# Driverless reach truck

**Who and why**
- Mid-sized pallet warehouses can't fill their night shifts. They need a reach truck that works without a driver, and that a person can still drive from a side-facing seat.
- We are a specialist maker. Our dealers deliver, set up and service the trucks.

**The work**
- 1.6 t at a 600 mm load centre, 7.5 m of lift, and at least 1.1 t left at full height.
- Pallets 800 × 1,200 mm, carried lengthwise, in 3.3 m aisles (200 mm clearance included).
- Passes 3.8 m doorways. Under mezzanines the forks rise 2 m before the mast grows.
- 2 m/s laden on main lanes; 0.3 m/s laden lift.
- 3.5 hours between charges, driving 40% and lifting 15% of the time.

**Must fit**
- The customers' 48 V lead-acid pool: trays to DIN 43531 C, 1,223 × 355 mm in plan, with 320 A connectors to DIN 43589.
- Forks and attachments to ISO 2328 class 2A.
- At most 1.6 m wide, and 4.4 t with battery.

**Surroundings and safety**
- Dry halls, smooth concrete, people on foot.
- ISO 3691-4 for driverless trucks, ISO 6055 for the overhead guard.
- Nothing may be fixed to the customer's building for navigation.

**Making and price**
- 100 trucks a year, at a factory cost of €65,000 or less.
- We are steel fabricators. There is no money for hard tooling, and mills won't roll special sections in our quantities.
- A dealer's fitter must be able to change the drive wheel with the truck on a jack and the drive left in place.

The designer's answer:

**Keeping 1.6 t from tipping the truck**

I start with the load reached out. The load centre then lies 825 mm ahead of the load wheels' axle, so it pulls with 1,600 × 0.825 = 1,320 kg·m. The battery has 24 cells of 33 kg, and its middle is 915 mm behind that axle, which gives back 725 kg·m. The rest has to come from whatever stands behind the battery. So the drive, the pump and a 60 mm base plate of about 180 kg go there, and I plan no separate ballast, which the 4.4 t limit would punish.

There are two ways to reach. A pantograph between a fixed mast and the forks puts its full stroke of 550 mm ahead of the rails. The carriage rollers stand 500 mm apart and the load hangs 757 mm from the chains, so each roller sees 15.7 × 0.757 / 0.5 / 2 = 11.9 kN. With the pantograph that becomes 20.5 kN. I move the whole mast along the legs instead.

Drawn in, the fork face is 325 mm behind the load axle, between legs 900 mm apart. The tail swings at 1.79 m, the pallet's corner at 0.96 m, and with 0.2 m of clearance the aisle is 2.95 m.

**7.5 m out of a 3.8 m doorway**

With this mast the carriage travels 2,400 mm on its rail, and each further section adds 2,550 mm. Two sections give 4.95 m, so it takes three. The carriage's travel comes first, as free lift, from one central cylinder of 75 mm bore with chains that double its stroke. Closed, the mast is 3.40 m high.

The outer rails and the legs share one channel, 160 × 62 × 16 mm. The inner I-rails can't be special mill sections, so I weld them from plate in a jig. The rollers press on their flanges with some 800 to 900 MPa, too much for structural steel, so the flanges are 450 HB wear steel, welded with preheat. Bronze pads on shims set 0.2 mm of side play after welding, which lets the rails be fabricated rather than machined.

Two main cylinders lift the middle mast, and its chains pull up the inner one. Taking 260 kg for carriage and forks, 305 for the inner mast with its free-lift ram and 340 for the middle one, the rods carry (2 × 2,165 + 340) × 9.81 = 45.8 kN. They give 47.1 kN at 120 bar.

The rods decide the cylinder. At full lift 2,778 mm of rod stands out of the gland. A 45 mm rod buckles at 54 kN, only 2.4 times its 22.9 kN; a 50 mm rod holds 82 kN, or 3.6 times. I use the cylinders as rams, so that the rod's own section does the pushing. The lift then needs 117 bar against 83 in free lift, and the free lift always moves first. A sealed 55 mm piston would need 96 bar, too near for a sure sequence, and more oil. An eye in the anchor plate steadies each barrel's head.

At 180 mm/s the rams take 42 l/min. That is 8.2 kW at 117 bar, so I choose an 11 kW motor rated for 15% duty and an 18 cm³ pump. The forks rise at 0.36 m/s, and in free lift, where the same flow fills the 75 mm bore, at 0.32.

**Forks, tilt and sideshift**

Each bought fork of 40 × 100 mm carries 7.85 kN at 600 mm, which makes 177 MPa. The mast stays upright and only the fork frame tilts. It hangs on bronze bushes round a 50 mm guide bar, with two cylinders pushing its lower edge 455 mm below. The load asks for 15.7 × 0.695 = 10.9 kN·m and the pair gives 13.7 at 120 bar. Sideshift has to overcome friction on about 54 kN of bearing load: 5.4 kN greased, against 10.5. The reach cylinder pushes some 3.1 t on rollers, under 2 kN even on a 2° slope, and has 8.5 kN.

**One wheel that drives and steers**

A motor that swivels with its wheel drags its power leads through 180°. I stand the traction motor still on the steering axis, and only the gearbox and its wheel turn below it in a slewing bearing. At 30 N·m and 20.2:1 the wheel gets about 575 N·m, or 3.35 kN at the tread. Rolling 5.5 t at 2% takes 1.1 kN, and 2.7 kW at 2.5 m/s, from a 6 kW motor.

Turning on the spot is harder. With about 23 kN on the 140 mm tread and friction of 0.5, it takes 0.5 × 23,000 × 0.14 / 4 = 400 N·m. That uses up the steering's rating, with 700 at peak.

Smooth concrete allows polyurethane wheels. A bay 354 mm long in the base plate lets the 343 mm drive wheel slide off its studs and drop out. At the limit of tipping, each load wheel carries 27 kN on a stub axle 53 mm out from its cheek: 118 MPa in 49.8 mm of S355, and 121 where the 45 mm bearing seat begins, 40 mm from the wheel's middle. Fatigue at that step has still to be worked out.

**Battery, hoses and wiring**

Driving takes 150 A and lifting 275 A, which averages 101 A over the duty. The electronics add about 8. Four-fifths of 560 Ah lasts 4.1 hours. The battery stands on rollers, and two pins couple it to the reach frame, so the reach cylinder draws it 550 mm out from under the deck for topping up or hoisting.

Hoses and cables cross the reach in loops. On the mast the hoses run over a sheave whose grooves keep at least five hose diameters of radius, and the carriage's cable comes off a spring reel.

**Seeing without touching the building**

Reflectors are ruled out, so a stereo camera on the roof finds the way. Four safety scanners watch the tail, both flanks and the lane under the forks. There is a stop button on each side and one at the driver's console. A stop brakes all three wheels, while steering keeps its own fused supply so that the truck holds its line. The guard's roof bars fan out from above the driver's head, so he looks between them.

**Making a hundred a year**

Cutting, folding, rolling and welding make the structure, and turning makes the round parts. Covers are vacuum-formed ABS and the tank is rotomoulded, both on cheap moulds. Motors, gearbox, valves, rollers, seals and sensors are bought, so dealers can stock them.

The welded chassis gets its load wheels and brakes first, then the drive unit, the hydraulics and the battery. The reach frame rolls in from the front and the finished mast is craned on. Electrics, cab and roof housing follow. The mast comes off again at two bearing blocks and two foot bolts.

**Check against the brief**

- Load and lift: force not shown yet, with 3% in hand at the rated 120 bar and 11% at the 130 bar relief; what the mast's friction takes of that is to be worked out and tested, and if it takes more, the pressure must rise. 7.5 m met. The controller allows 1,300 kg at full height, but the 1.1 t asked there isn't proven until the balance is worked out with the raised mast's bending. Tipping is to be tested.
- Aisle 2.95 m, with the forks latched 400 mm apart to enter the pallet; mast 3.40 m; free lift 2.4 m, of which 2.16 m before the backrest passes the mast's top; width 1.43 m over the scanner shelves: met.
- Speed 2.5 m/s and lift at least 0.32 m/s: met by calculation. Forks first without a driver, I allow only 0.3 m/s.
- Running time 4.1 hours: met by calculation.
- Battery, connector and fork standards: met, with a tray of 1,223 × 355 mm, a 320 A connector to DIN 43589, and fork bars that span 407 mm from 76 mm up.
- Mass: 3.93 t budgeted, to be weighed.
- ISO 3691-4: missed as long as one slack chain can go unseen, as said below; its other demands and ISO 6055: to be tested. Roof openings stay under 150 mm.
- Navigation with nothing on the building: met in layout, to be tested.
- Drive wheel change: the wheel comes off with the drive in place, but the skirt must be jacked up about 300 mm to roll it out; to be tested.
- Cost: not costed, so the €65,000 stays open until parts and hours are priced. The shared channel, welded rails, bought units and lack of hard tools serve it.

Some weak spots stay open. I expect the forks to sway about 40 mm sideways at full height, still to be tested; if pallets can't be set down true, the mast's ties must be stiffened. The main cylinders depend on the anchor plate's eyes, whose welds must be worked out for the barrels' side thrust. A pallet has 50 mm a side between the legs, so the 60 mm sideshift must be centred before it is drawn in; the controller must not draw a load in until the stroke sensor reads centred.

One weak spot bars release: slack in the main chains shows only as lost pressure, and if just one of them or the far free-lift chain goes slack, its twin takes the load and no pressure is lost, which could end in a dropped load. The near free-lift chain has a slack switch. If it opens while the pressure holds, that chain is slack alone, and the controller stops lifting as well as lowering. If the pressure has gone too, the forks have landed, and lifting stays free to take up the slack.

For the other three chains the need is missed: before release each must get such a switch and the same stop, and all four must be proven in a trial. Places and wiring have still to be worked out. The selector valve stands where the far free-lift chain's switch would go, and every socket of the junction boxes on the carriage and the reach frame is taken. The model still lacks these three switches and their stop.

design.py (build123d, millimetres) builds the pieces and their assembly, and ends with product, the parts list, where each made piece names the folder of its shop programs. Part 1 of 7:

FILE: design.py
"""Driverless side-seated reach truck: 1.6 t, 48 V, triplex mast with 7.5 m of lift.

The forks point to -x and the cab entry to +x; x = 0 is the seam between battery and body.
The near side (-y) has the console, the far side the seat. Of a pair, copy 1 is the near one.
"""
from functools import cache
from math import acos, atan2, cos, degrees, dist, pi, radians, sin, tan

from build123d import *


X, Y, Z = Vector(1, 0, 0), Vector(0, 1, 0), Vector(0, 0, 1)
SIDES = (-1, 1)
CUT = Mode.SUBTRACT

# Metric fasteners
PITCH = {3: 0.5, 4: 0.7, 5: 0.8, 6: 1, 8: 1.25, 10: 1.5, 12: 1.75, 14: 2, 16: 2, 20: 2.5}
CLEAR = {3: 3.4, 4: 4.5, 5: 5.5, 6: 6.6, 8: 9, 10: 11, 12: 13.5, 14: 15.5, 16: 17.5, 20: 22}
CAP_HEAD = {3: (5.5, 2.5), 4: (7, 3), 5: (8.5, 4), 6: (10, 5), 8: (13, 6), 10: (16, 8), 12: (18, 10), 16: (24, 14)}  # across, key
HEX_HEAD = {8: (13, 5.3, 6.8), 10: (16, 6.4, 8.4), 12: (18, 7.5, 10.8), 14: (21, 8.8, 12.8), 16: (24, 10, 14.8), 20: (30, 12.5, 18)}  # flats, head, nut
CLINCH = {4: (5.4, 7.9), 5: (6.4, 8.7)}  # shank, body
BRIDGE_H, LUG_T = 5, 2  # cable-tie bridges and cable lugs
PRESS, BEARING_FIT, SQUEEZE = 0.09, 0.02, 0.17  # interference of bushes and of bearings' outer rings; share of a seal's section

# The free cut edges of plate and sheet are broken before coating; the chamfer isn't drawn
EDGE_BREAK = 0.3

# Legs and load wheels
LOAD_X, LOAD_D, LOAD_W, TRACK = -1100, 285, 100, 1150
AXLE_Z = LOAD_D / 2
CHANNEL_W, CHANNEL_H, CHANNEL_T = 160, 62, 16  # legs and outer mast share one section
LEG_GAP, LEG_OUT, LEG_T = 900, 620, 10
LEG_BACK = LEG_GAP / 2 + CHANNEL_H
LEG_WEB = LEG_BACK - CHANNEL_T
LEG_LOW, LEG_TOP = AXLE_Z - CHANNEL_W / 2, AXLE_Z + CHANNEL_W / 2
CHANNEL_X, LEG_COVER_X = (-1245, 130), -950
HOOD_R, HOOD_T, HOOD_END, TOE_Z, TOE = 168, 8, 29, 25, 30
CHEEK_T, GUARD_Y, GUARD_T, GUARD_END = 10, 628, 6, -760
TOE_AT = (LOAD_X - HOOD_R + HOOD_T + TOE / 2, TOE_Z + TOE / 2)
GUARD_SCREWS = [(-795, AXLE_Z - 25), (-795, AXLE_Z + 25)]
GUARD_PLUGS = [(-1170, 165), (-1195, 62)]  # screws close two holes for gauging the wheel's end play
RUB_X, RUB_Z, RUB_T = (-590, 330), (55, 105), 14
WHEEL_BEARING, WHEEL_SPAN = (45, 85, 19), 80  # 6209
DRUM_SCREWS, DRUM_PORT = [(-56, 56), (56, 56)], 90  # across the leg and toward its box
ADJUST_X = -550  # both side rollers of a leg pass here, and no main roller does

# Body: its plan is two corner arcs and a wide rear arc, joined by short lands
CORNER_X, CORNER_Y, SWEEP, LAND = 350, 476, 18, 30
REAR_R = (CORNER_Y - LAND * cos(radians(SWEEP))) / sin(radians(SWEEP))
REAR_X = CORNER_X + LAND * sin(radians(SWEEP)) - REAR_R * cos(radians(SWEEP))
POST_R, SHELL_R, BUMPER_R, HIP_R = (120, 135), (135, 141), (129, 144), (132, 135)  # inner and outer corner radii
POST_X = CORNER_X - LAND / 2
INSIDE_Y = CORNER_Y + SHELL_R[0]
TAIL_X = REAR_X + REAR_R + SHELL_R[1]
SKIRT_Z, GUARD_H, ROOF_Z, ROOF_NOSE, GRILLE_T = 50, 2110, (1990, 2100), (-81, 13), 20
POST_SLOT_Z, POST_SLOT_ANGLE = (1505, 1905), 16
# Top edges: distance round the body from the middle of its tail, and height
SHELL_EDGE = [(-1070, 1088), (-970, 1084), (-914, 1066), (-846, 1027), (-790, 983), (-745, 921), (-716, 839), (-704, 722), (-696, 620), (-678, 552),
              (-640, 499), (-585, 474), (-520, 468), (-400, 467), (-200, 465), (0, 467), (150, 491), (290, 548), (430, 631), (530, 706), (630, 800),
              (720, 896), (790, 958), (863, 1014), (942, 1058), (1019, 1080), (1070, 1085)]
HIP_EDGE, HIP_START, HIP_LOW = [(-40, 620), (100, 655), (220, 715), (400, 862), (530, 1005)], -15, 440
HIP_SCREW_AT, HIP_LUG_T = (24, 936), 8  # from the far post's edge, and height
BULKHEAD_T, BASE_T, WHEEL_WELL = 12, 60, 410
WHEEL_WAY = (177, 203)  # half length and depth of the bay in which the drive wheel slides off its studs and drops out
BASE_TOP = LEG_LOW + BASE_T
BAY_Y = 425  # half width of what stands between the reach frame's side plates
DECK_Z, DECK_T, PANEL_T, CHASE_X = 1092, 6, 5, 68
DECK_TOP, DECK_Y = DECK_Z + DECK_T, INSIDE_Y - PANEL_T
NEAR_PANEL_TOP, FAR_PANEL_TOP = 1166, 1240
VENTS = [(x, z) for x in (-225, -105, 110, 230) for z in (1112, 1134)]
FLOOR_Z, FLOOR_T, MAT_T = 460, 6, 5
FLOOR_TOP = FLOOR_Z + FLOOR_T
MAT_SLOTS = [(x, y) for x, start in ((320, -310), (370, -310), (420, -510), (470, -410)) for y in range(start, -180, 20)]
FLOOR_PILLARS, FLOOR_SPACERS = [(165, -480), (440, -440)], [(150, -175), (450, -175)]
BUMP_STOPS = [(420, -520), (420, 520)]
LINER_SCREWS = [(-160, 560), (-160, 900)]
LOCK_WAYS = [(-495, 250), (-195, 282)]  # holes in the bulkhead for the leads of the battery's lock switches
DECK_SLOTS = [((16, 58), (-20, 250)), ((16, 58), (300, 470)), ((18, 42), (-143, -97)), ((16, 230), (-500, -430))]  # cable ways, all behind the bulkhead
LEAD_WAY = (-330, 70)  # the notch in the deck's front edge in which the battery's leads swing
ROOF_HUB, ROOF_BAR, ROOF_FAN = (330, 215), 24, (98, 119, 141, 165, 189, 210, 227, 240, 250, 260, 270)  # no opening is over 150 wide, to ISO 6055

# Covers: sections across the truck (y, z, corner radius)
COVER_X, COVER_T, COVER_GAP, DRAFT = -294, 3, 0.5, 3
CONSOLE_Y, ARMREST_Y, TOP_COVER_Y = (-604, -320), (-316, -44), (-40, 604)  # the console leaves 675 from the backrest for the knees
CONSOLE_TOP = [(-597, 1225, 80), (-520, 1292, 80), (-323, 1150, 80)]
ARMREST_TOP = [(-313, 1150, 24), (-200, 1180, 150), (-48, 1180, 24)]
TOP_COVER_TOP, TOP_COVER_FALL = [(-31, 1265, 70), (320, 1490, 420), (592, 1335, 90)], 13
MOTOR_COVER_Y, MOTOR_COVER_R = (-135, 480), 150
TAB_Z = DECK_TOP + 22
COVER_SCREWS = {"console": [(COVER_X, -500, 180), (COVER_X, -425, 180), (POST_X, -460, 0)],  # x, y and heading of the wall
                "armrest": [(COVER_X, -120, 180), (CHASE_X, -120, 0)],
                "top": [(COVER_X, 22, 180), (COVER_X, 480, 180), (CHASE_X, 270, 0), (CHASE_X, 500, 0)]}

# Driver's place
SEAT_X, SEAT_Y, SEAT_PLATE_Z, SEAT_PLATE_T = 285, 230, 736, 8
SEAT_Z = SEAT_PLATE_Z + SEAT_PLATE_T + COVER_T
SEAT_SCREWS = [(SEAT_X + a * 110, SEAT_Y + b * 175) for a in SIDES for b in SIDES]
SEAT_PILLARS, LEDGE_SCREWS = [(165, -70), (440, -45)], [(120, 596), (280, 596)]
PEDALS, PEDAL_SCREWS = [(100, -400), (330, -400), (215, -400)], [(-42, 0), (42, 0)]  # travel, presence, brake
PEDAL_PIVOT = (55, 18)
ACTUATOR_AT, ACTUATOR_SIZE, HORN_AT = (270, -400), (70, 25, 60), (-520, 385)  # under the floor; the brake actuator's half length, half width and height
LEVERS_AT, LEVER_PITCH, LEVER_PIVOT, LEVER_BALL = (10, -120), 58, 70, 23
DASH_SLOPE = degrees(atan2(CONSOLE_TOP[1][1] - CONSOLE_TOP[2][1], CONSOLE_TOP[2][0] - CONSOLE_TOP[1][0]))
DASH_Y, HANDWHEEL_X, DISPLAY_X, CAB_STOP_X, POWER_KEY_X, DASH_SCREWS = -412, 195, -10, -140, -198, [(-32, 0), (32, 0)]

# Drive unit
WHEELBASE, DRIVE_D, DRIVE_W = 1395, 343, 140
DRIVE_X = LOAD_X + WHEELBASE
GEARBOX_TOP, GEAR_W, SLEW_H, DRIVE_PLATE_T = 375, 22, 26, 25
SLEW_D, SLEW_SEAT, SLEW_FIT = 250, 3, 0.1  # the bearing's recess in the drive plate, and its play there
SPIGOT_FIT = 0.04  # play of the motor's and the gearbox's spigots: with the bearing's, they leave the rotor 0.09 off the gearbox at most
DRIVE_PLATE_Z = GEARBOX_TOP + GEAR_W + SLEW_H
MOTOR_Z, MOTOR_H, MOTOR_SPIGOT = DRIVE_PLATE_Z + DRIVE_PLATE_T, 236, 100
WEB_Y, WEB_SCREWS = (210, 240), (120, DRIVE_X, 470)
MODULE, RING_TEETH, PINION_TEETH, BACKLASH, STEER_ANGLE = 3, 90, 18, 0.15, 62
RING_BORE, PINION_BORE = [(122, 0), (120, 1), (120, GEAR_W)], [(22, 0), (22, GEAR_W - 0.5), (23, GEAR_W)]
STEER_REACH = MODULE * (RING_TEETH + PINION_TEETH) / 2
LAY_Y, SPUR_RATIO, BEVEL_RATIO = -100, 3.6, 5.6
MOTOR_PCD, SLEW_PCD, STEER_PCD, BRAKE_PCD, WHEEL_PCD = 226, 150, 126, 132, 120
SLEW_ANGLES = (-20, 35, 90, 145, 200)
PHASE_PITCH, KEYWAY = 30, (6, 13.8)  # DIN 6885: width, and depth from the axis

# Hydraulic supply
PUMP_AT, PUMP_Z, MOUNT_H, MOUNT_PITCH = (345, 390), 360, 20, 156
MOUNTS = [(a * MOUNT_PITCH / 2, b * MOUNT_PITCH / 2) for a in SIDES for b in SIDES]
PUMP_MOTOR_H, PUMP_SCREWS = 330, [(0, -53), (0, 53)]
MOTOR_FRAMES = {"Traction": (200, MOTOR_H), "Pump": (196, PUMP_MOTOR_H)}  # across, high
TANK_X, TANK_Y, TANK_Z, TANK_T = (BULKHEAD_T, 186), (WEB_Y[1] + 6, 575), (LEG_TOP, 660), 5
TANK_BULGE, SEAL_LIP = (234, 450, 480), 5  # its back and slope
SUMP_Y, SUMP_Z = BAY_Y - 7, BASE_TOP + 6  # of 25 l of oil the cylinders draw 16.7, which leaves 120 over the strainer
TANK_SEALS = {"Filter seal": 50, "Filler seal": 36, "Strainer seal": 55}  # rubber bushings, by the neck that each grips
FILTER_AT, FILLER_AT, STRAP_Y, SUCTION_AT, PRESSURE_Z, DOWN_PIPE = (110, 305), (110, 525), 462, (360, 190), 295, 390
VALVE_AT, VALVE_SCREWS = (BULKHEAD_T, 15, 520), [(-105, -25), (105, -25)]
LOAD_PORT_AT, LOAD_PORT = (21, 72, 45), (14, 1.5, 15, 23, 5)  # the valve block's gauge port on the lift line, ISO 9974-1
MANIFOLD_Z, BODY_MANIFOLD_Y, MAST_MANIFOLD_Y, MANIFOLD_EARS = 215, -130, -45, [(-58, -34), (58, -34)]

# Battery: DIN 43531 C tray with 24 cells 4 PzS 560
TRAY_X, TRAY_L, TRAY_H, TRAY_END_T, TRAY_SIDE_T, TRAY_FLOOR_T = (-362, -7), 1223, 784, 10, 5, 6
TRAY_MID = sum(TRAY_X) / 2
TRAY_EYES, TRAY_RING = [(TRAY_MID + x, TRAY_H - 28) for x in (-85, 85)], (30, 52, 3)
RUNNER, RUNNER_H, RUNNER_Y, CARRIER_T = 60, 50, 580, 10
CARRIER_ROLLERS, CARRIER_ROLLER, CARRIER_STUD = (-305, -60), (52, 24), (20, 1.5, 41, 20)  # KR52: across, wide; its stud, pitch, length, plain shank
DRAW_X, DRAW_Y, PARK_Y, DRAW_PIN = -400, 460, 495, 20  # a pin on each side is parked in a block on the leg, or couples the carrier to the reach frame
GUIDE_Y = (LEG_GAP / 2 - 11, LEG_GAP / 2 - 1)  # the carrier's guides
PAWL_AT, PAWL_T, PAWL_HOOK, PAWL_BITE, PAWL_LIFT, PAWL_SHOULDER = (-335, LEG_TOP + 18), 15, 90, 12, 10, (12, 16)  # the carrier's two latches
PAWL_Y = GUIDE_Y[1] + 0.5
LOCK_SWITCH_AT, SWITCH_PAD_T, LOCK_SWITCH_H, SWITCH_SCREWS = (PAWL_AT[0] + PAWL_HOOK + 15, 490), 8, 14, [(0, -8), (0, 8)]
LOCK_T, LOCK_SCREWS = 12, (-14, 14)
TRAY_Z = LEG_TOP + RUNNER + CARRIER_T
CELL, CELL_PITCH, POLE_Y, POLE_H, LINK_T = (83, 198, 705), (86, 200), 57, 10, 4
POLE_Z = TRAY_Z + TRAY_FLOOR_T + CELL[2] + POLE_H
POLE_D, POLE_CUP, END_SLEEVE, END_HEADING = 28, 35, 45, 122  # the connectors' insulation closes round each pole; the leads' sleeves

# Mast. Its own x runs back from the front of the outer rails.
MAST_X, REACH_OUT, REACH_IN = -965, 210, 340
REACH = REACH_OUT + REACH_IN
FREE_LIFT, STAGE_LIFT, FORK_Z, FORK_LOWEST = 2400, 2550, 570, 10
LIFTED = FORK_Z - FORK_LOWEST
RAIL_Z, OUTER_TOP, MIDDLE_TOP, INNER_TOP = 80, 3330, 3340, 3385
RAIL_DEPTH, FLANGE_W, FLANGE_T, WEB_T, ROLLER_GAP = 120, 66, 20, 12, 33
FLANGE_X = (RAIL_DEPTH - FLANGE_T) / 2
OUTER_Y, OUTER_X, INNER_X = 330, CHANNEL_W / 2, 56
ROLLER_PLAY = 0.6
LEAN = ROLLER_PLAY / 2  # each roller stands this far toward the flange that the load presses it on, so that the laden rails run in line
MIDDLE_X = OUTER_X - LEAN
MIDDLE_Y = OUTER_Y - CHANNEL_T - ROLLER_GAP - WEB_T / 2
INNER_Y = MIDDLE_Y - ROLLER_GAP - WEB_T
INNER_BACK, MIDDLE_BACK = INNER_X + RAIL_DEPTH / 2, MIDDLE_X + RAIL_DEPTH / 2
SMALL_ROLLER, LARGE_ROLLER, STUB_D = RAIL_DEPTH - 2 * FLANGE_T - ROLLER_PLAY, CHANNEL_W - 2 * CHANNEL_T - ROLLER_PLAY, 40
THRUST_D, THRUST_T, THRUST_PLAY, THRUST_SINK, THRUST_TAP = 32, 10, 0.2, 3, 12  # the mast rollers' thrust pads: across, thick, play to the web, depths of the screw's head and thread
SHIM_BORE, SHIM_PACK = 22, 2.5  # DIN 988 shims, 0 to 5 under each pad, set that play at the narrowest place of the welded rails
WIDE_THRUST_D, WIDE_SHIM_BORE = 50, 40  # the pads at the middle mast's foot span the outer rails' holes
SMALL_RACE, LARGE_RACE = THRUST_D + 12, WIDE_THRUST_D + 12  # the rollers' inner races
STUB_END, THRUST_SEAT = ROLLER_GAP - SHIM_PACK - 0.5, ROLLER_GAP - THRUST_PLAY - THRUST_T - SHIM_PACK
OUTER_ROLLER_Z, MIDDLE_ROLLER_Z, INNER_ROLLER_Z, NOTCH = 3275, (150, 3285), 135, 145
INNER_FOOT, MIDDLE_EAR, GREASE_HOLES, CROWN_BACK = RAIL_Z + 100, MIDDLE_TOP - 100, (1670, 2185, 2685, 3095), 325
CHAIN_D, ANCHOR_H = 18, 45
TIE_T, TIE_Y, TIE_CLEAR = 20, 238, 206
MIDDLE_TIE_Y, MIDDLE_TOP_TIE_T, MIDDLE_TOP_TIE_Z = 262, 8, (MIDDLE_TOP - 190, MIDDLE_TOP - 10)  # the upper tie lies between the inner mast's ties and the hose sheave
ANCHOR_EAR_X = 150  # the middle mast's upper tie passes the anchor plate's ears as the mast is nested
SHELF_Z, ANCHOR_PLATE_Z, YOKE_Z, LUG_Z, CROWN_T = (340, 380), (2935, 2960), (1640, 1690), (310, 370), 30
RAM_X, RAM_Y, FREE_X, CHAIN_X = 196, 293, 62, 177
PULLEY_D, PULLEY_BEARING, PULLEY_Y, PULLEY_Z = 110, (30, 72, 30.2), 190, 3240  # bearing 3306
FREE_CHAIN_Y, FREE_HOSE_Y, CROSSHEAD_Z, CROSSHEAD = 80, 120, 1990 + LIFTED / 2, 70
PIN_SEAT, PIN_STAND = 25, 12
LIFT_LINE, AUX_LINE, HOSE_RIB = 19, 10, 2  # the mast's hoses, outside; each has a groove of its own, 1 wider, whose radius is five times its diameter
HOSE_Y, HOSE_SHEAVE_Z, AUX_PITCH = 5.5 * LIFT_LINE, PULLEY_Z - 20, AUX_LINE + 1 + HOSE_RIB
AUX_X, LIFT_X, HOSE_CLAMP_Z, CLAMP_SCREWS = (159.5, 159.5 + AUX_PITCH), 190, (500, 540), [(85, 510), (85, 530)]  # low enough to stay under the sheave at full lift
MAST_LINES, CLAMP_FACE = [(AUX_X[0], AUX_LINE), (AUX_X[1], AUX_LINE), (LIFT_X, LIFT_LINE)], 181
AUX_RISERS = [(123.5, 38.5), (131, 28)]  # where the pair turns up again, ahead of the middle mast's upper tie
HEAD_X = CHAIN_X + PULLEY_BEARING[2] / 2 + PIN_STAND
CROWN_SCREW_Y = 19  # from the middle rail's centre line
LUG_SCREWS, LUG_SCREW_Z, LUG_FOOT = (-34, 34), LUG_Z[0] + 16, 14
BRACKET_SCREWS = [(INNER_X + k * FLANGE_X, -INNER_Y) for k in SIDES]
SHEAVE_AT, SHEAVE_D = (190, -410, 3335), 124
MAST_TIE_Z, MAST_CAMERA_AT = (2215, 2275), (340, 380)
TOP_TIE_Z, CROWN_BAND_Y, CROWN_BAND_H, LIFTING_EYE_X = (3050, 3145), 306, 90, 235
KEEP_R, CHAIN_GUARD_T, CHAIN_GUARD_SCREWS = (PULLEY_D + CHAIN_D) / 2 + 3, 4, [(-23, -29), (23, 29)]  # the keepers stand 3 over the chains
CARRIAGE_STOP_T, CARRIAGE_STOP_SCREWS, OVERRUN = 50, [(0, INNER_TOP - 62), (0, INNER_TOP - 28)], 10

# Cylinders (bore, outside, rod)
SLIM, MAIN, STOUT = (50, 60, 40), (55, 65, 50), (75, 90, 60)
PISTON_L, NOSE_L, BASE_L, SPIGOT_L, THREAD_L, GLAND_HEAD = 40, 14, 40, 10, 24, 24
REACH_Y, REACH_Z, REACH_PIN_X, ROD_PIN_X, TANG_L = -300, 165, 467, -660, 82
O_RING_Z, ROD_SEAL_Z, WIPER_Z, PISTON_SEAL_Z = -8.5, (27, 33), (39, 43), (9, 17)
O_RING_ROOM, BACK_UP_T = 3.5, 1.4  # the gland's groove takes the O-ring and, on its air side, a back-up ring, as in ISO 3601-2
BACK_UP_Z, SCARF_ANGLE, SCARF_GAP = O_RING_Z + O_RING_ROOM / 2, 30, 0.4
PISTON_STEP, TOP_PORT = 27, 33  # at full stroke the barrel's upper port opens beside the piston's step, clear of its seal
FREE_BASE_L, MAIN_FOOT_L, ROD_PORT = 60, 46, REACH + TOP_PORT
# The main cylinders are rams: oil stands on both sides of the piston, which only guides and stops the rod, so they push with the rod's section
MAIN_GLAND, MAIN_NECK, WELD_BEVEL = (60, 64, 70), 26, 6  # the gland's seat, thread and outside; the collar's length under the gland
MAIN_THREAD, MAIN_GLAND_Z = (MAIN_GLAND[1], 2), MAIN_NECK + NOSE_L
MAIN_PISTON_L, PISTON_SCREW_Z = PISTON_L + MAIN_GLAND_Z, 18
OIL_WAY_D, OIL_WAY_X, OIL_WAY_Z = 6, 18, 36  # through the main pistons
BLEED_PORT, BLEED_AT, BLEED_RING = (5, 0.8, 9, 10, 0), (MAIN_GLAND[2] / 2 - 0.5, 0, MAIN_NECK - 7), (5.2, 9, 1)  # right under the gland; its sealing ring
MAIN_EYE = MAIN[1] + 1  # the anchor plate's eyes round the barrels' heads
FOOT_GROOVE = 34  # in the main cylinders' feet, for a circlip DIN 471 36 x 1.75
# ISO 9974-1 oil ports: thread, pitch, its depth, spot face, passage
MAIN_PORT, FREE_PORT, REACH_PORT = (18, 1.5, 15, 24, 11), (22, 1.5, 17, 30, 14), (14, 1.5, 15, 20, 7)
FREE_PORT_AT, REACH_PORT_AT = (STOUT[1] / 2 - 3, 0, -38), (SLIM[1] / 2 - 2, 0, -27)  # middles of the spot faces
BURST_VALVE_L, UNION_L, BANJO_TAIL = 32, 22, (22, -45, 15)  # where their hoses begin
LEAD_IN, LEAD_ANGLE = 3, 30  # the chamfers over which the seals go on, to ISO 5597
LEAD_STEP = round(2 * LEAD_IN * tan(radians(LEAD_ANGLE)), 1)
PEDESTAL_Z = (RAIL_Z + 25, 540)
MAIN_ROD_L = MIDDLE_TOP - SHELF_Z[1] - BASE_L - MAIN_PISTON_L
FREE_ROD_L = CROSSHEAD_Z - CROSSHEAD / 2 - LIFTED / 2 - PEDESTAL_Z[1] - FREE_BASE_L - PISTON_L

# Reach frame
FRAME_Z, FRAME_T, FRAME_ROLLERS, SIDE_ROLLERS = (85, 200), 30, (30, 670), (140, 560)
FRAME_STUBS = [(x, AXLE_Z + k * LEAN) for x, k in zip(FRAME_ROLLERS, SIDES)]
FRAME_Y = LEG_WEB - ROLLER_GAP
FRAME_FLOOR, SIDE_ROLLER_D = FRAME_Z[0] + 20, 32
SIDE_ROLLER_Y = LEG_WEB - SIDE_ROLLER_D / 2 - 0.03  # as set by the eccentric, which gives 0.5 each way
CROSS_WAYS = [(-400, 140), (400, 235), (400, 140)]  # for cables
CROSS_X, UPRIGHT_Y = (230, 250), (336, 366)
GUSSET_X, LANE_SHELF_T, LANE_SCREWS = (0, 65), 8, [(-20, 0), (20, 0)]  # the far gusset stands behind the lane scanner
LANE_AT, LANE_PLUG_Z = (-20, (UPRIGHT_Y[1] + FRAME_Y - FRAME_T) / 2, FRAME_Z[0] + 5 + LANE_SHELF_T), 22
FOOT_SCREW_Z, FOOT_SCREW_Y, PIN_RISE, BLOCK_H, BLOCK_SCREWS = 125, 200, 795, 80, (-44, 44)
TRUNNION_Z = FOOT_SCREW_Z + PIN_RISE
STOP_X, STOP_SCREWS = MAST_X + FRAME_ROLLERS[0] - REACH_OUT - 80, (-35, 35)
REEL_AT, REEL_SCREWS, TARGET_T = (120, -UPRIGHT_Y[1], 345), [(-70, 125), (60, 125)], 3
BATTERY_OUT = TRAY_X[0] - MAST_X - CROSS_X[1] + REACH_OUT  # until the carrier meets the reach frame

# Fork carriage. Its own z runs up from the forks' underside.
CHEEK_Y = INNER_Y - WEB_T / 2 - ROLLER_GAP
PLATE_T, CARRIAGE_ROLLERS, CARRIAGE_TOP = 20, (215, 715), 795
CARRIAGE_STUBS = [(INNER_X - k * LEAN, z) for z, k in zip(CARRIAGE_ROLLERS, SIDES)]
PIVOT, GUIDE_D, BUSH_D, ARM_BOSS, ARM_Y, SHIFT = (-55, 585), 50, 64, 92, 147, 60
HANGER_Y, HANGER_T, HANGER_NECK = CHEEK_Y + 6 + SHIFT, 25, 66
SHIFT_SPARE = 2  # the cylinder's own ends stop the sideshift, this far before a hanger meets a pivot bush
TILT_PIN, TILT_Y, TILT_UP, TILT_DOWN, TILT_BLOCK_X = (-32, 130), 133, 4, 2, (14, 94)
TILT_SCREWS = [(x, TILT_PIN[1] + z) for x in (34, 76) for z in (-30, 30)]
CLEVIS_Y, SLIDE_BLOCK, SLIDE_BORE, BLOCK_WAY = 2 * TILT_Y - ARM_Y - PLATE_T, 30, 20.1, 36  # each tilt pin lies in two bronze blocks, one on each side of its rod
PAD_GREASE_Z = TILT_PIN[1] - 22
BAR_X, BAR_W, BAR_H, BAR_LOW, BAR_SPAN, LIP, LIP_H, LIP_ANGLE, LIP_R = (-110, -80), 800, 100, 76, 407, 16, 13, 20, 2  # ISO 2328 class 2A
BAR_TOP = BAR_LOW + BAR_SPAN
LOW_BAR_W = LEG_GAP - 2 * SHIFT - 20  # shifted fully, it still passes between the legs
FORK, FORK_Y, HOOK_H, LATCH_PITCH, LATCH_W = (40, 100, 1150), 280, 25, 80, 18
LATCHES, LATCH_DEPTH, LATCH_X, LATCH_D = [LATCH_PITCH * (k - 3.5) for k in range(8)], 10, BAR_X[0] + 10, LATCH_W - 0.4
FORK_FACE = BAR_X[0] - FORK[0]
BEAM_X, PAD_Y, PAD_SCREWS, KEEPER_Y, KEEPER_T = (-74, -54), 90, (-43, 43), 66, 12
SHIFT_AXIS, SHIFT_SIZE, SHIFT_ENDS = (-84, 310), (40, 50, 22), (-110, 70)  # bore, outside, rod; its two end blocks
SHIFT_FOOT, SHIFT_SCREWS = SHIFT_AXIS[0] + SHIFT_SIZE[1] / 2, [(y, SHIFT_AXIS[1] + z) for y in SHIFT_ENDS for z in (-35, 35)]
CHAIN_BEAM_Z = (230, 270)
BACKREST_TOP, BACKREST_RAIL, BACKREST_T, SLATS = 1230, 660, 10, (-300, -180, -60, 60, 180, 300)
BACKREST_SCREWS = [(-95, 402), (-95, 446)]

# Automation kit
BOX_X, BOX_Y, BOX_Z, BOX_T, BOX_LIP = (-240, 10), 600, (1655, 1960), 2, 22
LID_SCREWS = [(y, z) for y in (-560, -190, 190, 560) for z in (BOX_Z[0] + 13, BOX_Z[1] - 13)]
PANEL_X = -24  # face of the mounting plate in the roof housing
LAMP_AT, KEY_AT, STOP_AT, AERIAL_AT, LOOM_AT, ROOF_GLAND_AT = (-200, 1910), (-190, 1800), (-190, 1705), (-165, -560), (-172, 490), (-150, -200)
STUB_AERIAL_AT, SCANNER_GLAND_AT, LACING_SCREWS, LACING_T = (-60, -320), (-110, 555), [(-114, 1900), (-114, 1705)], 8
HANGER_SCREWS, STAY_SCREWS = [(65, 2030), (115, 2030)], [(305, 2015), (305, 2055)]
COMPUTER_AT, SAFETY_AT, RADIO_AT, BOARD_AT = (40, 1850), (330, 1850), (-500, 1890), (-330, 1780)  # y, z
BOARD, BOARD_HOLES, STANDOFF_H = (120, 80, 1.6), [(a * 54, b * 34) for a in SIDES for b in SIDES], 10
LAMPS = {"WORK": 18, "BEACON": 6, "SPOT": 6, "STATUS": 2}  # watts
BOARD_PLUGS = {"J1": ((-40, -28), ["+24V", "GND"]), "J2": ((-40, 28), ["RS_A", "RS_B", "GND"]),  # place and nets
               "J3": ((36, 28), ["VLAMP", "WORK", "VLAMP", "BEACON", "VLAMP", "SPOT"]), "J4": ((38, -28), ["VLAMP", "STATUS", "KEY", "GND"])}
WORK_LAMP_AT, CAMERA_AT, BEACON_AT, SPOT_AT = (410, -440), (470, -170), (497, 100), (505, -20)
SCANNER_HOOD, SCANNER_Z, SCANNER_X, SCANNER_SCREWS = (674, 80), (225, 312), 624, (-35, 35)
SCANNER_ROOF_SCREWS = [(SCANNER_X + x, SCANNER_Z[1] - 20) for x in (-25, 25)]
LEG_SCANNER_AT = (-665, 665, 93)
RAIL_D, RAIL_WALL, RAIL_BEND, GUARD_RAIL_Z, GUARD_RAIL_X, GUARD_RAIL_Y = 30, 3, 60, 95, 655, 300

# Electrics on the deck over the battery
INVERTERS_AT, CONTACTOR_AT, CONTROLLER_AT, CONVERTER_AT = [(-95, 150), (-95, 390)], (-235, 140), (-170, 18), (-111, 510)
SOCKET_AT, SOCKET_L, SOCKET_H, POLE_PITCH, SUPPLY_Y, SUPPLY_ARCH = (-340, 245), 130, 44, 30, 420, 50  # the battery's connector lies in the open, ahead of the top cover
SINK_X, SINK_Y, SINK_H, SINK_T, FINS, FIN_T = (-190, -10), (60, 535), 35, 13, 16, 3
FIN_PITCH = (SINK_X[1] - SINK_X[0] - FIN_T) / (FINS - 1)
FIN_GAPS = [SINK_X[0] + FIN_T / 2 + FIN_PITCH * (k + 0.5) for k in range(FINS - 1)]
SINK_SCREWS = [(FIN_GAPS[0], 135), (FIN_GAPS[0], 460), (FIN_GAPS[-1], 255), (FIN_GAPS[-1], 515)]
FAN_Y, FAN_T, FAN_H, DUCT_T, DUCT_GAP = SINK_Y[1] + 33, 28, 44, 2, 0.5  # ducts lead the air from the cover's inlets through the fans into the fins; it leaves by the deck's slots
AIR_INLETS, AIR_INLET_D, CREST_VENTS = [(sum(SINK_X) / 2 + 35 * k, DECK_TOP + 23) for k in range(-2, 3)], 30, [(y, 1378) for y in range(250, 390, 16)]
SINK_TOP, BUS_H, BUS_T, PLUS_X, MINUS_X, PHASE_X = DECK_TOP + SINK_H, 70, 4, -110, -150, -45
BUS_Z = SINK_TOP + BUS_H
PLUS_STUDS = [(PLUS_X, 390), (PLUS_X, 150), (CONTACTOR_AT[0], 110)]
MINUS_STUDS = [(MINUS_X, 390), (MINUS_X, 150)]
FUSE_STUDS = [(CONTACTOR_AT[0], 170), (CONTACTOR_AT[0], 250)]
SUPPLY_STUDS = [FUSE_STUDS[1], MINUS_STUDS[0]]
FOOT_T, MINUS_TAPS = 4, [(MINUS_X, 335), (MINUS_X, 270)]
FEET = {"inverter": [(a * 62, b * 80) for a in SIDES for b in SIDES], "contactor": [(-32, 0), (32, 0)], "socket": [(0, 0), (0, 45)],
        "fan": [(-98, 0), (98, 0)], "post": [(-26, 0), (26, 0)], "tilt": [(-26, 0), (26, 0)], "scanner": [(-50, 0), (50, 0)],
        "controller": [(-70, 30), (70, -30)], "converter": [(-68, 0), (68, 0)], "levers": [(-38, -30), (38, 30)], "computer": [(a * 128, b * 50) for a in SIDES for b in SIDES],
        "camera": [(0, -28), (0, 28)], "selector": [(33, -11), (33, 11)], "safety": [(-63, 16), (63, -16)], "small": [(-36, 0), (36, 0)], "lamp": [(-22, 0), (22, 0)],
        "actuator": [(a * 60, b * 34) for a in SIDES for b in SIDES], "horn": [(-50, 0), (50, 0)], "carriage box": [(-22, -32), (22, 32)],
        "box": [(-36, -16), (36, 16)], "work lamp": [(-22, 42), (22, 42)]}  # screw holes of the bought units

# Frames of the sub-assemblies
MAST = Pos(MAST_X, 0, 0)
CARRIAGE = Pos(MAST_X, 0, FORK_Z)
DRIVE = Pos(DRIVE_X, 0, 0)
STEER = DRIVE * Rot(0, 0, STEER_ANGLE) * Pos(STEER_REACH, 0, 0)
PUMP = Pos(*PUMP_AT, PUMP_Z + MOUNT_H)
LEGS = [Pos(0, 0, AXLE_Z) * Rot(180, 0, 0), Pos(0, 0, AXLE_Z)]


# ---------------------------------------------------------------- features

def at(point, up=Z, x_dir=None):
    """The place at a point whose own z points along up."""
    return Plane(Vector(point), x_dir=x_dir, z_dir=up).location


def spot(place, *point):
    """A point of a placed piece, in the product's frame."""
    return (place * Pos(*point)).position


def both(half):
    return -half, half


def ring(pcd, angles):
    return [(pcd / 2 * cos(radians(a)), pcd / 2 * sin(radians(a))) for a in angles]


def across(axis, level):
    """The sketch plane square to an axis. Its coordinates are the other two, in the order x, y, z."""
    return {"x": Plane.YZ.offset(level), "y": Plane.XZ.offset(-level), "z": Plane.XY.offset(level)}[axis]


def way(axis, span):
    return {"x": X, "y": Y, "z": Z}[axis] * (1 if span[1] > span[0] else -1)


def outline(corners):
    """A polygon; a third number rounds that corner."""
    with BuildSketch(mode=Mode.PRIVATE) as s:
        Polygon(*[c[:2] for c in corners], align=None)
        for radius in sorted({c[2] for c in corners if len(c) > 2 and c[2]}):
            fillet([v for v in s.vertices() if any(c[2:] == (radius,) and dist(c[:2], (v.X, v.Y)) < 1e-4 for c in corners)], radius)
    return s.sketch


def rect(u, v, r=0):
    return [(u[0], v[0], r), (u[1], v[0], r), (u[1], v[1], r), (u[0], v[1], r)]


def mirrored(half, k=0):
    """Corners of an outline that is symmetric in its k-th coordinate, from one half."""
    return half + [tuple(-v if i == k else v for i, v in enumerate(c)) for c in reversed(half)]


def prism(axis, span, section, mode=Mode.ADD):
    """Extrudes a sketch, or a list of corners, along an axis."""
    sketch = outline(section) if isinstance(section, list) else section
    extrude(across(axis, span[0]) * sketch, abs(span[1] - span[0]), dir=way(axis, span), mode=mode)


def block(x, y, z, r=0, mode=Mode.ADD):
    prism("z", z, rect(x, y, r), mode)


def rounds(axis, span, d, centres=((0, 0),), mode=Mode.ADD):
    """Round bosses along an axis."""
    with Locations(*[at(across(axis, span[0]).from_local_coords(c), way(axis, span)) for c in centres]):
        Cylinder(d / 2, abs(span[1] - span[0]), align=(Align.CENTER, Align.CENTER, Align.MIN), mode=mode)


def holes(axis, span, d, centres=((0, 0),)):
    rounds(axis, span, d, centres, CUT)


def spun(profile):
    """The solid that a list of (diameter, z) sweeps about z."""
    return Solid.revolve((Plane.XZ * outline([(c[0] / 2, *c[1:]) for c in profile])).face(), 360, Axis.Z)


def turned(profile, place=Pos(), mode=Mode.ADD):
    add(place * spun(profile), mode=mode)


def sink(axis, span, profile, centres):
    add([at(across(axis, span[0]).from_local_coords(c), way(axis, span)) * spun(profile) for c in centres], mode=CUT)


def blind(axis, span, d, centres=((0, 0),)):
    """Drilled holes that end in the drill's point."""
    depth = abs(span[1] - span[0])
    sink(axis, span, [(0, 0), (d, 0), (d, depth), (0, depth + 0.3 * d)], centres)


def tapped(axis, span, d, centres=((0, 0),), pitch=None):
    """Blind threads, drilled three pitches deeper."""
    depth, pitch = abs(span[1] - span[0]), pitch or PITCH[d]
    core, floor = d - pitch, depth + 3 * pitch
    sink(axis, span, [(0, 0), (d, 0), (d, depth), (core, depth), (core, floor), (0, floor + 0.3 * core)], centres)


def thread_core(d, pitch):
    """The bore in which an inside thread is turned."""
    return round(d - 1.082 * pitch, 2)


def countersunk(axis, span, d, centres=((0, 0),), below=0):
    """Through holes for ISO 10642 screws."""
    depth, mouth = abs(span[1] - span[0]), 2.24 * d + 2 * below
    sink(axis, span, [(0, 0), (mouth, 0), (CLEAR[d], (mouth - CLEAR[d]) / 2), (CLEAR[d], depth), (0, depth)], centres)


def hexagon(flats):
    return ring(flats / cos(pi / 6), range(0, 360, 60))


def folded(line, t, r):
    """Section of bent sheet: line is its one face, the metal lies to the left of it, r is the inside radius."""
    points = [Vector(*p) for p in line]
    lefts = [Z.cross(b - a).normalized() for a, b in zip(points, points[1:])]
    face, back = [], []
    for k, p in enumerate(points):
        a, b = lefts[max(k - 1, 0)], lefts[min(k, len(lefts) - 1)]
        q, turn = p + (a + b) * (t / (1 + a.dot(b))), a.cross(b).Z
        radii = (0, 0) if abs(turn) < 1e-9 else (r + t, r) if turn > 0 else (r, r + t)
        face.append((p.X, p.Y, radii[0]))
        back.append((q.X, q.Y, radii[1]))
    return face + back[::-1]


def feet(kind, u, v):
    """The foot plate of a bought unit, with its screw holes."""
    block(both(u), both(v), (0, FOOT_T), 3)
    holes("z", (0, FOOT_T), CLEAR[5], FEET[kind])


def sockets(unit):
    """The sockets of a bought unit."""
    for point, out, _, size in PORTS[unit].values():
        if isinstance(size, tuple):
            extrude(Plane(at(point, out)) * outline(rect(both(size[0] / 2), both(size[1] / 2), 3)), 14, dir=-out)
        else:
            turned([(0, -14), (size, -14), (size, -1), (size - 2, 0), (0, 0)], at(point, out))


def under(place, kind, axis="z"):
    """Where a unit's screws meet the plate that carries it."""
    return [tuple(v for v, name in zip(spot(place, *f), "xyz") if name != axis) for f in FEET[kind]]


def plan(r, front=0):
    """The body's plan at a corner radius, from x = front to the tail."""
    out = Vector(cos(radians(SWEEP)), sin(radians(SWEEP)))
    corner, rear = Vector(CORNER_X, CORNER_Y) + out * r, Vector(REAR_X, 0) + out * (REAR_R + r)
    with BuildSketch(mode=Mode.PRIVATE) as s:
        with BuildLine():
            for k in SIDES:
                Line((front, k * (CORNER_Y + r)), (CORNER_X, k * (CORNER_Y + r)))
                RadiusArc((CORNER_X, k * (CORNER_Y + r)), (corner.X, k * corner.Y), k * r)
                Line((corner.X, k * corner.Y), (rear.X, k * rear.Y))
            ThreePointArc(rear, (REAR_X + REAR_R + r, 0), (rear.X, -rear.Y))
            Line((front, -CORNER_Y - r), (front, CORNER_Y + r))
        make_face()
    return s.sketch


def wall(radii, z, front=0):
    """A rolled plate that follows the plan."""
    prism("z", z, plan(radii[1], front))
    prism("z", z, plan(radii[0], front - 1), CUT)


def round_body(s, r):
    """Point and outward direction at a distance s round the plan from the middle of the tail."""
    arc, corner, k = radians(SWEEP) * (REAR_R + r), radians(90 - SWEEP) * r, 1 if s >= 0 else -1
    turn = min(abs(s), arc) / (REAR_R + r) + min(max(abs(s) - arc - LAND, 0), corner) / r
    out, on = Vector(cos(turn), k * sin(turn)), Vector(-sin(turn), k * cos(turn))
    if abs(s) <= arc + LAND:
        return Vector(REAR_X, 0) + out * (REAR_R + r) + on * max(abs(s) - arc, 0), out
    return Vector(CORNER_X, k * CORNER_Y) + out * r + on * max(abs(s) - arc - LAND - corner, 0), out


def post_edge(r):
    return radians(SWEEP) * (REAR_R + r) + LAND / 2


def end_wall(s, r, keep):
    """Ends a rolled plate squarely; keep is +1 for what lies toward the far side."""
    point, out = round_body(s, r)
    split(bisect_by=Plane(point, z_dir=Z.cross(out) * keep))


def trim_wall(part, edge, r):
    """What lies below a curve that is drawn on the unrolled plate."""
    curve, steps = Edge.make_spline([Vector(*p) for p in edge]), 240
    marks = [(*round_body(p.X, r), p.Y) for p in (curve @ (k / steps) for k in range(steps + 1))]
    rails = [Edge.make_spline([p + out * d + Z * z for p, out, z in marks], parameters=list(range(steps + 1))) for d in both(8)]
    halves = part.split(Face.make_surface_from_curves(*rails), keep=Keep.ALL)
    add(min(halves, key=lambda h: h.center().Z), mode=Mode.REPLACE)


def gear(teeth):
    """Involute teeth of 20 degrees, the first on +x."""
    pitch = MODULE * teeth / 2
    base, root, tip = pitch * cos(radians(20)), pitch - 1.25 * MODULE, pitch + MODULE
    involute = lambda r: tan(acos(base / r)) - acos(base / r)
    half = lambda r: (pi * MODULE / 2 - BACKLASH) / (2 * pitch) + involute(pitch) - involute(max(r, base))
    polar = lambda r, a: Vector(r * cos(a), r * sin(a))
    radii, edges = [max(base, root) + (tip - max(base, root)) * k / 5 for k in range(6)], []
    for a in (2 * pi * n / teeth for n in range(teeth)):
        for k in SIDES:
            edges.append(Edge.make_spline([polar(r, a + k * half(r)) for r in radii]))
            if base > root:
                edges.append(Edge.make_line(polar(root, a + k * half(root)), polar(base, a + k * half(base))))
        edges.append(Edge.make_three_point_arc(polar(tip, a - half(tip)), polar(tip, a), polar(tip, a + half(tip))))
        edges.append(Edge.make_three_point_arc(polar(root, a + half(root)), polar(root, a + pi / teeth), polar(root, a + 2 * pi / teeth - half(root))))
    return Face(Wire(edges))


def on_dash(x):
    """A place on the console's sloping face."""
    return Pos(x, DASH_Y, CONSOLE_TOP[1][1] - (DASH_Y - CONSOLE_TOP[1][0]) * tan(radians(DASH_SLOPE))) * Rot(-DASH_SLOPE, 0, 0)


def on_panel(y, z):
    """A place on the mounting plate in the roof housing; its own y points up."""
    return at((PANEL_X, y, z), -X, -Y)


def hip_screw():
    """Its place on the hip guard's outside; its own x points to the far post."""
    point, out = round_body(post_edge(HIP_R[1]), HIP_R[1])
    return at(point + Z * HIP_SCREW_AT[1], out, Z.cross(out)) * Pos(-HIP_SCREW_AT[0], 0, 0)


def cover_screw(x, y, heading):
    return Pos(x, y, DECK_TOP) * Rot(0, 0, heading) * Rot(0, -DRAFT, 0) * Pos(0, 0, TAB_Z - DECK_TOP) * Rot(0, 90, 0)


# Bolt circles and rows
MOTOR_SCREWS, SLEW_SCREWS = ring(MOTOR_PCD, range(30, 390, 60)), ring(SLEW_PCD, SLEW_ANGLES)
STEER_SCREWS, BRAKE_SCREWS, WHEEL_STUDS = ring(STEER_PCD, (*both(55), *both(110))), ring(BRAKE_PCD, (60, 180, 300)), ring(WHEEL_PCD, range(0, 360, 72))
PLATE_SCREWS = [(x, k * sum(WEB_Y) / 2) for k in SIDES for x in WEB_SCREWS]

CROWN_HOLES = [(MIDDLE_X + x, k * (MIDDLE_Y + CROWN_SCREW_Y)) for k in SIDES for x in both(FLANGE_X)]
LUG_HOLES = [(k * (PULLEY_Y - PULLEY_D / 2) + y, LUG_SCREW_Z) for k in SIDES for y in LUG_SCREWS]
HEAD_PINS = [(0, HOSE_SHEAVE_Z), *((y, PULLEY_Z) for y in both(PULLEY_Y))]

# Places of the bought units
*INVERTERS, CONVERTER = (Pos(*p, SINK_TOP) for p in (*INVERTERS_AT, CONVERTER_AT))
CONTACTOR, FUSE_POST, SOCKET, CONTROLLER, LEVERS = (Pos(*p, DECK_TOP) for p in (CONTACTOR_AT, FUSE_STUDS[1], SOCKET_AT, CONTROLLER_AT, LEVERS_AT))
FAN = Pos(sum(SINK_X) / 2, FAN_Y, DECK_TOP)
SINK_UNITS = [*((i, "inverter") for i in INVERTERS), (CONVERTER, "converter")]
DECK_UNITS = [(CONTACTOR, "contactor"), (FUSE_POST, "post"), (SOCKET, "socket"), (CONTROLLER, "controller"), (FAN, "fan"), (LEVERS, "levers")]
COMPUTER, SAFETY, RADIO, BOARD_SEAT = (on_panel(*p) for p in (COMPUTER_AT, SAFETY_AT, RADIO_AT, BOARD_AT))
WORK_LAMP = Pos(*WORK_LAMP_AT, ROOF_Z[1])
CAMERA, BEACON, SPOT_LAMP = (Pos(*p, ROOF_Z[1]) * Rot(0, 0, 90) for p in (CAMERA_AT, BEACON_AT, SPOT_AT))
REACH_ENCODER = at((0, -425, 252), -X, Y)
ACTUATOR, HORN = Pos(*ACTUATOR_AT, BASE_TOP), at((BULKHEAD_T, *HORN_AT), X, Y)
MAST_JUNCTION = at((CROSS_X[1], -225, 252), X, Y)  # on the mast's frame
MAST_CAMERA = at((*MAST_CAMERA_AT, MAST_TIE_Z[1] - 26), -Z, X)  # on the mast's frame
FORK_JUNCTION = at((-34, -60, 730), -X, Y)  # this and the next four on the carriage's frame
HEIGHT_SENSOR = Pos(30, SHEAVE_AT[1], CARRIAGE_TOP + 10)  # its beam passes 40 behind the backrest at full tilt
TILT_SENSOR = at((-35, ARM_Y, 440), -Y, Z)
SLACK_SWITCH, SELECTOR = (Pos(26, y, CHAIN_BEAM_Z[1]) for y in both(FREE_HOSE_Y + 2))
PALLET_CAMERA = Pos(sum(BAR_X) / 2, 0, BAR_LOW + BAR_H) * Rot(0, 0, 90)

# Their sockets: mouth, way out, plug, diameter or width and height
SAFE_INPUTS = ("tail", "near", "far", "lane", "speed", "cab")  # four scanners, the traction motor's encoder and the driver's stop button
PORTS = {
    "Inverter": {"can": ((18, -50, 70), Z, "Deutsch 8", (28, 20)), "motor": ((18, 50, 70), Z, "M12 8", 16)},
    "Fan tray": {"power": ((80, 0, 56), Z, "Superseal 2", 16)},
    "Contactor": {"coil": ((0, 2, 107), Z, "Deutsch 4", 20), "steering": ((8, 50, 60), Y, "spade 6.3", 8)},
    "Truck controller": {"bay": ((102, 6, 24), X, "M23 19", 26), "cab": ((102, -6, 60), X, "M23 19", 26), "floor": ((102, -6, 100), X, "M23 19", 26), "deck": ((-20, 32, 66), Y, "M23 19", 26)},
    "Kit converter": {"roof": ((0, 0, 215), Z, "M23 12", 26), "deck": ((-20, -32, 120), -Y, "M23 12", 26)},
    "Lever base": {"can": ((20, 12, -12), -Z, "M8 4", 12), "next": ((20, -12, -12), -Z, "M8 4", 12)},
    "Steering sensor": {"can": ((0, 0, -26), -Z, "M8 4", 12)},
    "Display": {"can": ((-10, 0, -12), -Z, "M8 4", 12), "next": ((10, 0, -12), -Z, "M8 4", 12)},
    "Pedal base": {"signal": ((0, 0, -12), -Z, "M8 4", 12)},
    "Master cylinder": {"switch": ((0, 0, -122), -Z, "M8 4", 12)},
    "Brake actuator": {"coil": ((-57, 0, 72), Z, "Superseal 2", 16)},
    "Horn": {"power": ((0, -50, 16), -Y, "Superseal 2", 16)},
    "Lock switch": {"signal": ((25, 0, 8), X, "M8 3", 12)},
    "Load sensor": {"signal": ((0, 0, 56), Z, "M12 4", 16)},
    "Slack switch": {"signal": ((9, 0, 87), Z, "M12 4", 16)},
    "Traction motor": {"encoder": ((-76, 76, 150), Vector(-1, 1, 0), "M12 8", 16), "speed": ((107, 0, 150), X, "M12 5", 16)},
    "Pump motor": {"encoder": ((-93, 58, 312), Vector(-8, 5, 0), "M12 8", 16)},
    "Parking brake": {"coil": ((-62, 62, 26), Vector(-1, 1, 0), "Superseal 2", 16)},
    "Steering motor": {"power": ((0, 62, 241), Y, "M23 6", 26), "can": ((0, 62, 210), Y, "M12 5", 16)},
    "Valve block": {"coils": ((92, 0, 20), X, "Deutsch 8", (28, 20))},
    "Reach encoder": {"can": ((42, 0, 30), X, "M8 4", 12)},
    "Junction box": {"a": ((42, 0, 24), X, "M12 5", 16), "b": ((-42, 0, 24), -X, "M12 5", 16), "c": ((0, -37, 24), -Y, "M12 5", 16)},
    "Carriage box": {"feed": ((-42, -13, 24), -X, "M12 5", 16), "slack": ((-42, 13, 24), -X, "M12 4", 16), "height": ((0, -37, 24), -Y, "M12 5", 16),
                     "selector": ((42, -13, 16), X, "M12 4", 16), "tilt": ((42, 13, 16), X, "M12 5", 16), "camera": ((42, 0, 40), X, "M12 5", 16)},
    "Cable reel": {"feed": ((0, -122, 36), -Y, "M12 5", 16)},
    "Cable grip": {"feed": ((-24, 0, 18), -X, "M12 5", 16)},
    "Mast camera": {"can": ((-25, 32, 60), Y, "M12 5", 16)},
    "Height sensor": {"can": ((-42, 0, 50), -X, "M12 5", 16)},
    "Tilt sensor": {"can": ((10, 0, 42), Z, "M8 4", 12), "next": ((-10, 0, 42), Z, "M8 4", 12)},
    "Shift cylinder": {"can": ((SHIFT_AXIS[0], SHIFT_ENDS[0] - 27, SHIFT_AXIS[1]), -Y, "M8 4", 12)},
    "Pallet camera": {"can": ((30, 0, 32), X, "M8 4", 12)},
    "Selector valve": {"coil": ((12, 0, 122), Z, "Superseal 2", 16)},
    "Safety scanner": {"safe": ((-50, 0, -35), -X, "M12 8", 16)},
    "Leg scanner": {"safe": ((0, -52, AXLE_Z - LEG_SCANNER_AT[2]), -Y, "M12 8", 16)},
    "Lane scanner": {"safe": ((42, 0, LANE_PLUG_Z), X, "M12 8", 16)},
    "Computer": {"power": ((-80, -87, 35), -Y, "M12 5", 16), "io": ((0, -87, 35), -Y, "M12 8", 16), "radio": ((132, 0, 35), X, "M12 4", 16), "camera": ((132, 30, 50), X, "M12 8", 16)},
    "Safety controller": {"loom": ((-25, -62, 45), -Y, "Deutsch 6", (24, 20)), "relays": ((-25, -62, 80), -Y, "Deutsch 4", (20, 20)), "panel": ((25, -62, 80), -Y, "M12 8", 16),
                          **{name: ((-67, 32 - 32 * (n // 2), 35 + 40 * (n % 2)), -X, "M12 8" if n < 4 else "M12 5", 16) for n, name in enumerate(SAFE_INPUTS)}},
    "Radio": {"net": ((-42, 0, 24), -X, "M12 4", 16), "aerial": ((0, 0, 52), Z, "SMA", 8), "stub": ((-18, -12, 52), Z, "SMA", 8)},
    "Work lamp": {"power": ((0, 42, 100), Y, "M8 3", 12)},
    "Roof camera": {"net": ((0, 37, 30), Y, "M12 8", 16)},
    "Beacon": {"power": ((0, 38, 30), Y, "M8 3", 12)},
    "Spot lamp": {"power": ((0, 24, 20), Y, "M8 3", 12)},
}


# ---------------------------------------------------------------- standard parts

def shank(d, length):
    return [(d, 0.6 - length), (d - 1.2, -length), (0, -length)]


@cache
def make_cap_screw(d, length):
    head, key = CAP_HEAD[d]
    with BuildPart() as p:
        turned([(0, d), (head * 0.9, d), (head, d * 0.9), (head, 0), (d, 0), *shank(d, length)])
        prism("z", (d * 0.45, d), hexagon(key), CUT)
    return p.part


@cache
def make_hex_bolt(d, length):
    flats, head, _ = HEX_HEAD[d]
    with BuildPart() as p:
        prism("z", (0, head), hexagon(flats))
        turned([(0, 0), (d, 0), *shank(d, length)])
    return p.part


@cache
def make_button_screw(d, length):
    with BuildPart() as p:
        turned([(0, 0.55 * d), (0.9 * d, 0.55 * d), (1.75 * d, 0.2 * d), (1.75 * d, 0), (d, 0), *shank(d, length)])
        prism("z", (0.2 * d, d), hexagon(0.62 * d), CUT)
    return p.part


@cache
def make_sunk_screw(d, length):
    with BuildPart() as p:
        turned([(0, 0), (2.24 * d, 0), (d, -0.62 * d), *shank(d, length)])
        prism("z", (-0.4 * d, 0), hexagon(0.62 * d), CUT)
    return p.part


@cache
def make_nut(d, high=None):
    flats, high = HEX_HEAD[d][0], high or HEX_HEAD[d][2]
    with BuildPart() as p:
        prism("z", (0, high), hexagon(flats))
        holes("z", (0, high), d)
    return p.part


def make_grease_nipple():
    """DIN 71412 A, M6."""
    with BuildPart() as p:
        prism("z", (0, 3), hexagon(7))
        turned([(0, 10), (4, 10), (6.5, 7.5), (4.5, 5.5), (6, 3), *shank(6, 5)])
    return p.part


@cache
def make_sleeve(bore, outside, length):
    """Spacers, washers and rings."""
    with BuildPart() as p:
        turned(rect((bore, outside), (0, length)))
    return p.part


def make_inner_ring(bore, outside, width):
    return make_sleeve(bore, bore + 0.32 * (outside - bore), width)


def make_outer_ring(bore, outside, width):
    return make_sleeve(bore + 0.32 * (outside - bore) + 0.1, outside, width)


def make_seal(sealed, groove, z):
    """A ring in its groove, with its lip drawn into the face that it seals."""
    lip = sealed + SQUEEZE * (sealed - groove)
    with BuildPart() as p:
        turned([(groove, z[0]), (lip, z[0]), (lip, z[1] - 1), (sealed, z[1]), (groove, z[1])])
    return p.part


def make_circlip(inside, outside, t):
    """DIN 471 on a shaft, DIN 472 in a bore."""
    with BuildPart() as p:
        turned(rect((inside, outside), (0, t)))
        block((0, outside), both(2), (0, t), mode=CUT)
    return p.part


def make_o_ring(bore, cord):
    with BuildPart() as p:
        Torus((bore + cord) / 2, cord / 2)
    return p.part


def make_tie_bridge():
    """Its bundle runs along x."""
    with BuildPart() as p:
        block(both(15), both(4), (0, BRIDGE_H))
        block(both(3), both(4), (0, BRIDGE_H - 2), mode=CUT)
    return p.part


def make_grommet(bore, hole, t):
    with BuildPart() as p:
        turned([(bore, -t - 2), (hole + 2, -t - 2), (hole + 2, -t), (hole, -t), (hole, 0), (hole + 8, 0), (hole + 4, 5), (bore, 5)])
    return p.part


# ---------------------------------------------------------------- legs

def channel():
    """Section of the legs and outer rails: its back on the first axis."""
    w, t = CHANNEL_W / 2, CHANNEL_T
    return mirrored([(w, 0), (w, CHANNEL_H), (w - t, CHANNEL_H), (w - t, t)])


def make_leg_channel():
    with BuildPart() as p:
        prism("x", CHANNEL_X, [(LEG_BACK - v, u) for u, v in channel()])
        holes("y", (LEG_WEB, LEG_BACK), 50, [(LOAD_X, 0)])
        holes("y", (LEG_WEB, LEG_BACK), 10, [(STOP_X, z) for z in STOP_SCREWS])
        holes("z", both(CHANNEL_W / 2), 26, [(ADJUST_X, LEG_WEB - SIDE_ROLLER_D / 2)])  # for the key and the socket that set the side rollers
    return p.part


def make_leg_cover():
    h = CHANNEL_W / 2
    with BuildPart() as p:
        prism("x", (LEG_COVER_X, POST_X), folded([(LEG_BACK, -h), (LEG_OUT, -h), (LEG_OUT, h), (LEG_BACK, h)], LEG_T, 12))
        holes("y", (LEG_OUT - LEG_T, LEG_OUT), 30, [(LEG_SCANNER_AT[0], 0)])
        holes("y", (LEG_OUT - LEG_T, LEG_OUT), 8, [(x, z - AXLE_Z) for x, z in GUARD_SCREWS])
    return p.part


def make_rub_rail():
    with BuildPart() as p:
        block(RUB_X, (0, RUB_T), RUB_Z)
    return p.part


def wheel_arch(t, r, tail):
    """A plate that is round over the load wheel and runs back along the leg."""
    rounds("y", (0, t), 2 * r, [(LOAD_X, AXLE_Z)])
    block((LOAD_X - r, LOAD_X + r), (0, t), (AXLE_Z - r, AXLE_Z), mode=CUT)
    prism("y", (0, t), [(LOAD_X - r, AXLE_Z), (LOAD_X - r, TOE_Z), (LOAD_X + 110, TOE_Z, 40), (LOAD_X + 170, LEG_LOW, 40), *tail, (LOAD_X, tail[-1][1])])


def make_wheel_cheek():
    with BuildPart() as p:
        wheel_arch(CHEEK_T, HOOD_R - HOOD_T, [(LEG_COVER_X + 60, LEG_LOW), (LEG_COVER_X + 60, AXLE_Z + 20)])
        block((LEG_COVER_X, 0), (0, CHEEK_T), (0, 2 * HOOD_R), mode=CUT)
        holes("y", (0, CHEEK_T), 50.2, [(LOAD_X, AXLE_Z)])
        holes("y", (0, CHEEK_T), 8, [(LOAD_X + x, AXLE_Z + z) for z, x in DRUM_SCREWS])
        prism("y", (0, CHEEK_T), rect((LOAD_X + DRUM_PORT - 10, LEG_COVER_X + 10), (AXLE_Z - 10, AXLE_Z + 10), 8), CUT)  # the brake line's way into the leg's box
    return p.part


def make_wheel_hood():
    with BuildPart() as p:
        with BuildSketch(Plane.XY.offset(AXLE_Z)) as s:
            add(outline(rect((LOAD_X - HOOD_R, LOAD_X - HOOD_R + HOOD_T), (0, GUARD_Y - LEG_BACK))))
        revolve(axis=Axis((LOAD_X, 0, AXLE_Z), Y), revolution_arc=180 - HOOD_END)
        extrude(s.sketch, AXLE_Z - TOE_Z, dir=-Z)
    return p.part


def make_toe_bar():
    length = GUARD_Y - LEG_BACK - CHEEK_T
    with BuildPart() as p:
        block(both(TOE / 2), both(TOE / 2), (-length, 0))
        tapped("z", (0, -24), 8)
    return p.part


def make_guard_pad():
    t = GUARD_Y - LEG_OUT
    with BuildPart() as p:
        prism("y", (0, t), rect((GUARD_END - 70, GUARD_END), (AXLE_Z - 52, AXLE_Z + 52), 6))
        holes("y", (0, t), CLEAR[8], GUARD_SCREWS)
    return p.part


def make_wheel_guard():
    with BuildPart() as p:
        wheel_arch(GUARD_T, HOOD_R, [(GUARD_END, LEG_LOW, 10), (GUARD_END, 200, 10)])
        holes("y", (0, GUARD_T), CLEAR[8], [TOE_AT, *GUARD_SCREWS])
        holes("y", (0, GUARD_T), 6, GUARD_PLUGS)
    return p.part


def make_stub_axle():
    """z = 0 is the wheel's middle."""
    seat, end, root, cheek = WHEEL_BEARING[0], WHEEL_SPAN / 2, LEG_WEB - TRACK / 2 + 4, LEG_BACK + CHEEK_T - TRACK / 2
    with BuildPart() as p:
        turned([(0, root), (48, root), (49.8, root + 1), (49.8, cheek), (57, cheek), (57, -end), (seat, -end), (seat, end - 1.5), (seat - 2, end - 0.5), (0, end - 0.5)])
        tapped("z", (end - 0.5, end - 26), 10)
    return p.part


def make_end_washer():
    with BuildPart() as p:
        rounds("z", (0, 8), 57)
        countersunk("z", (8, 0), 10)
    return p.part
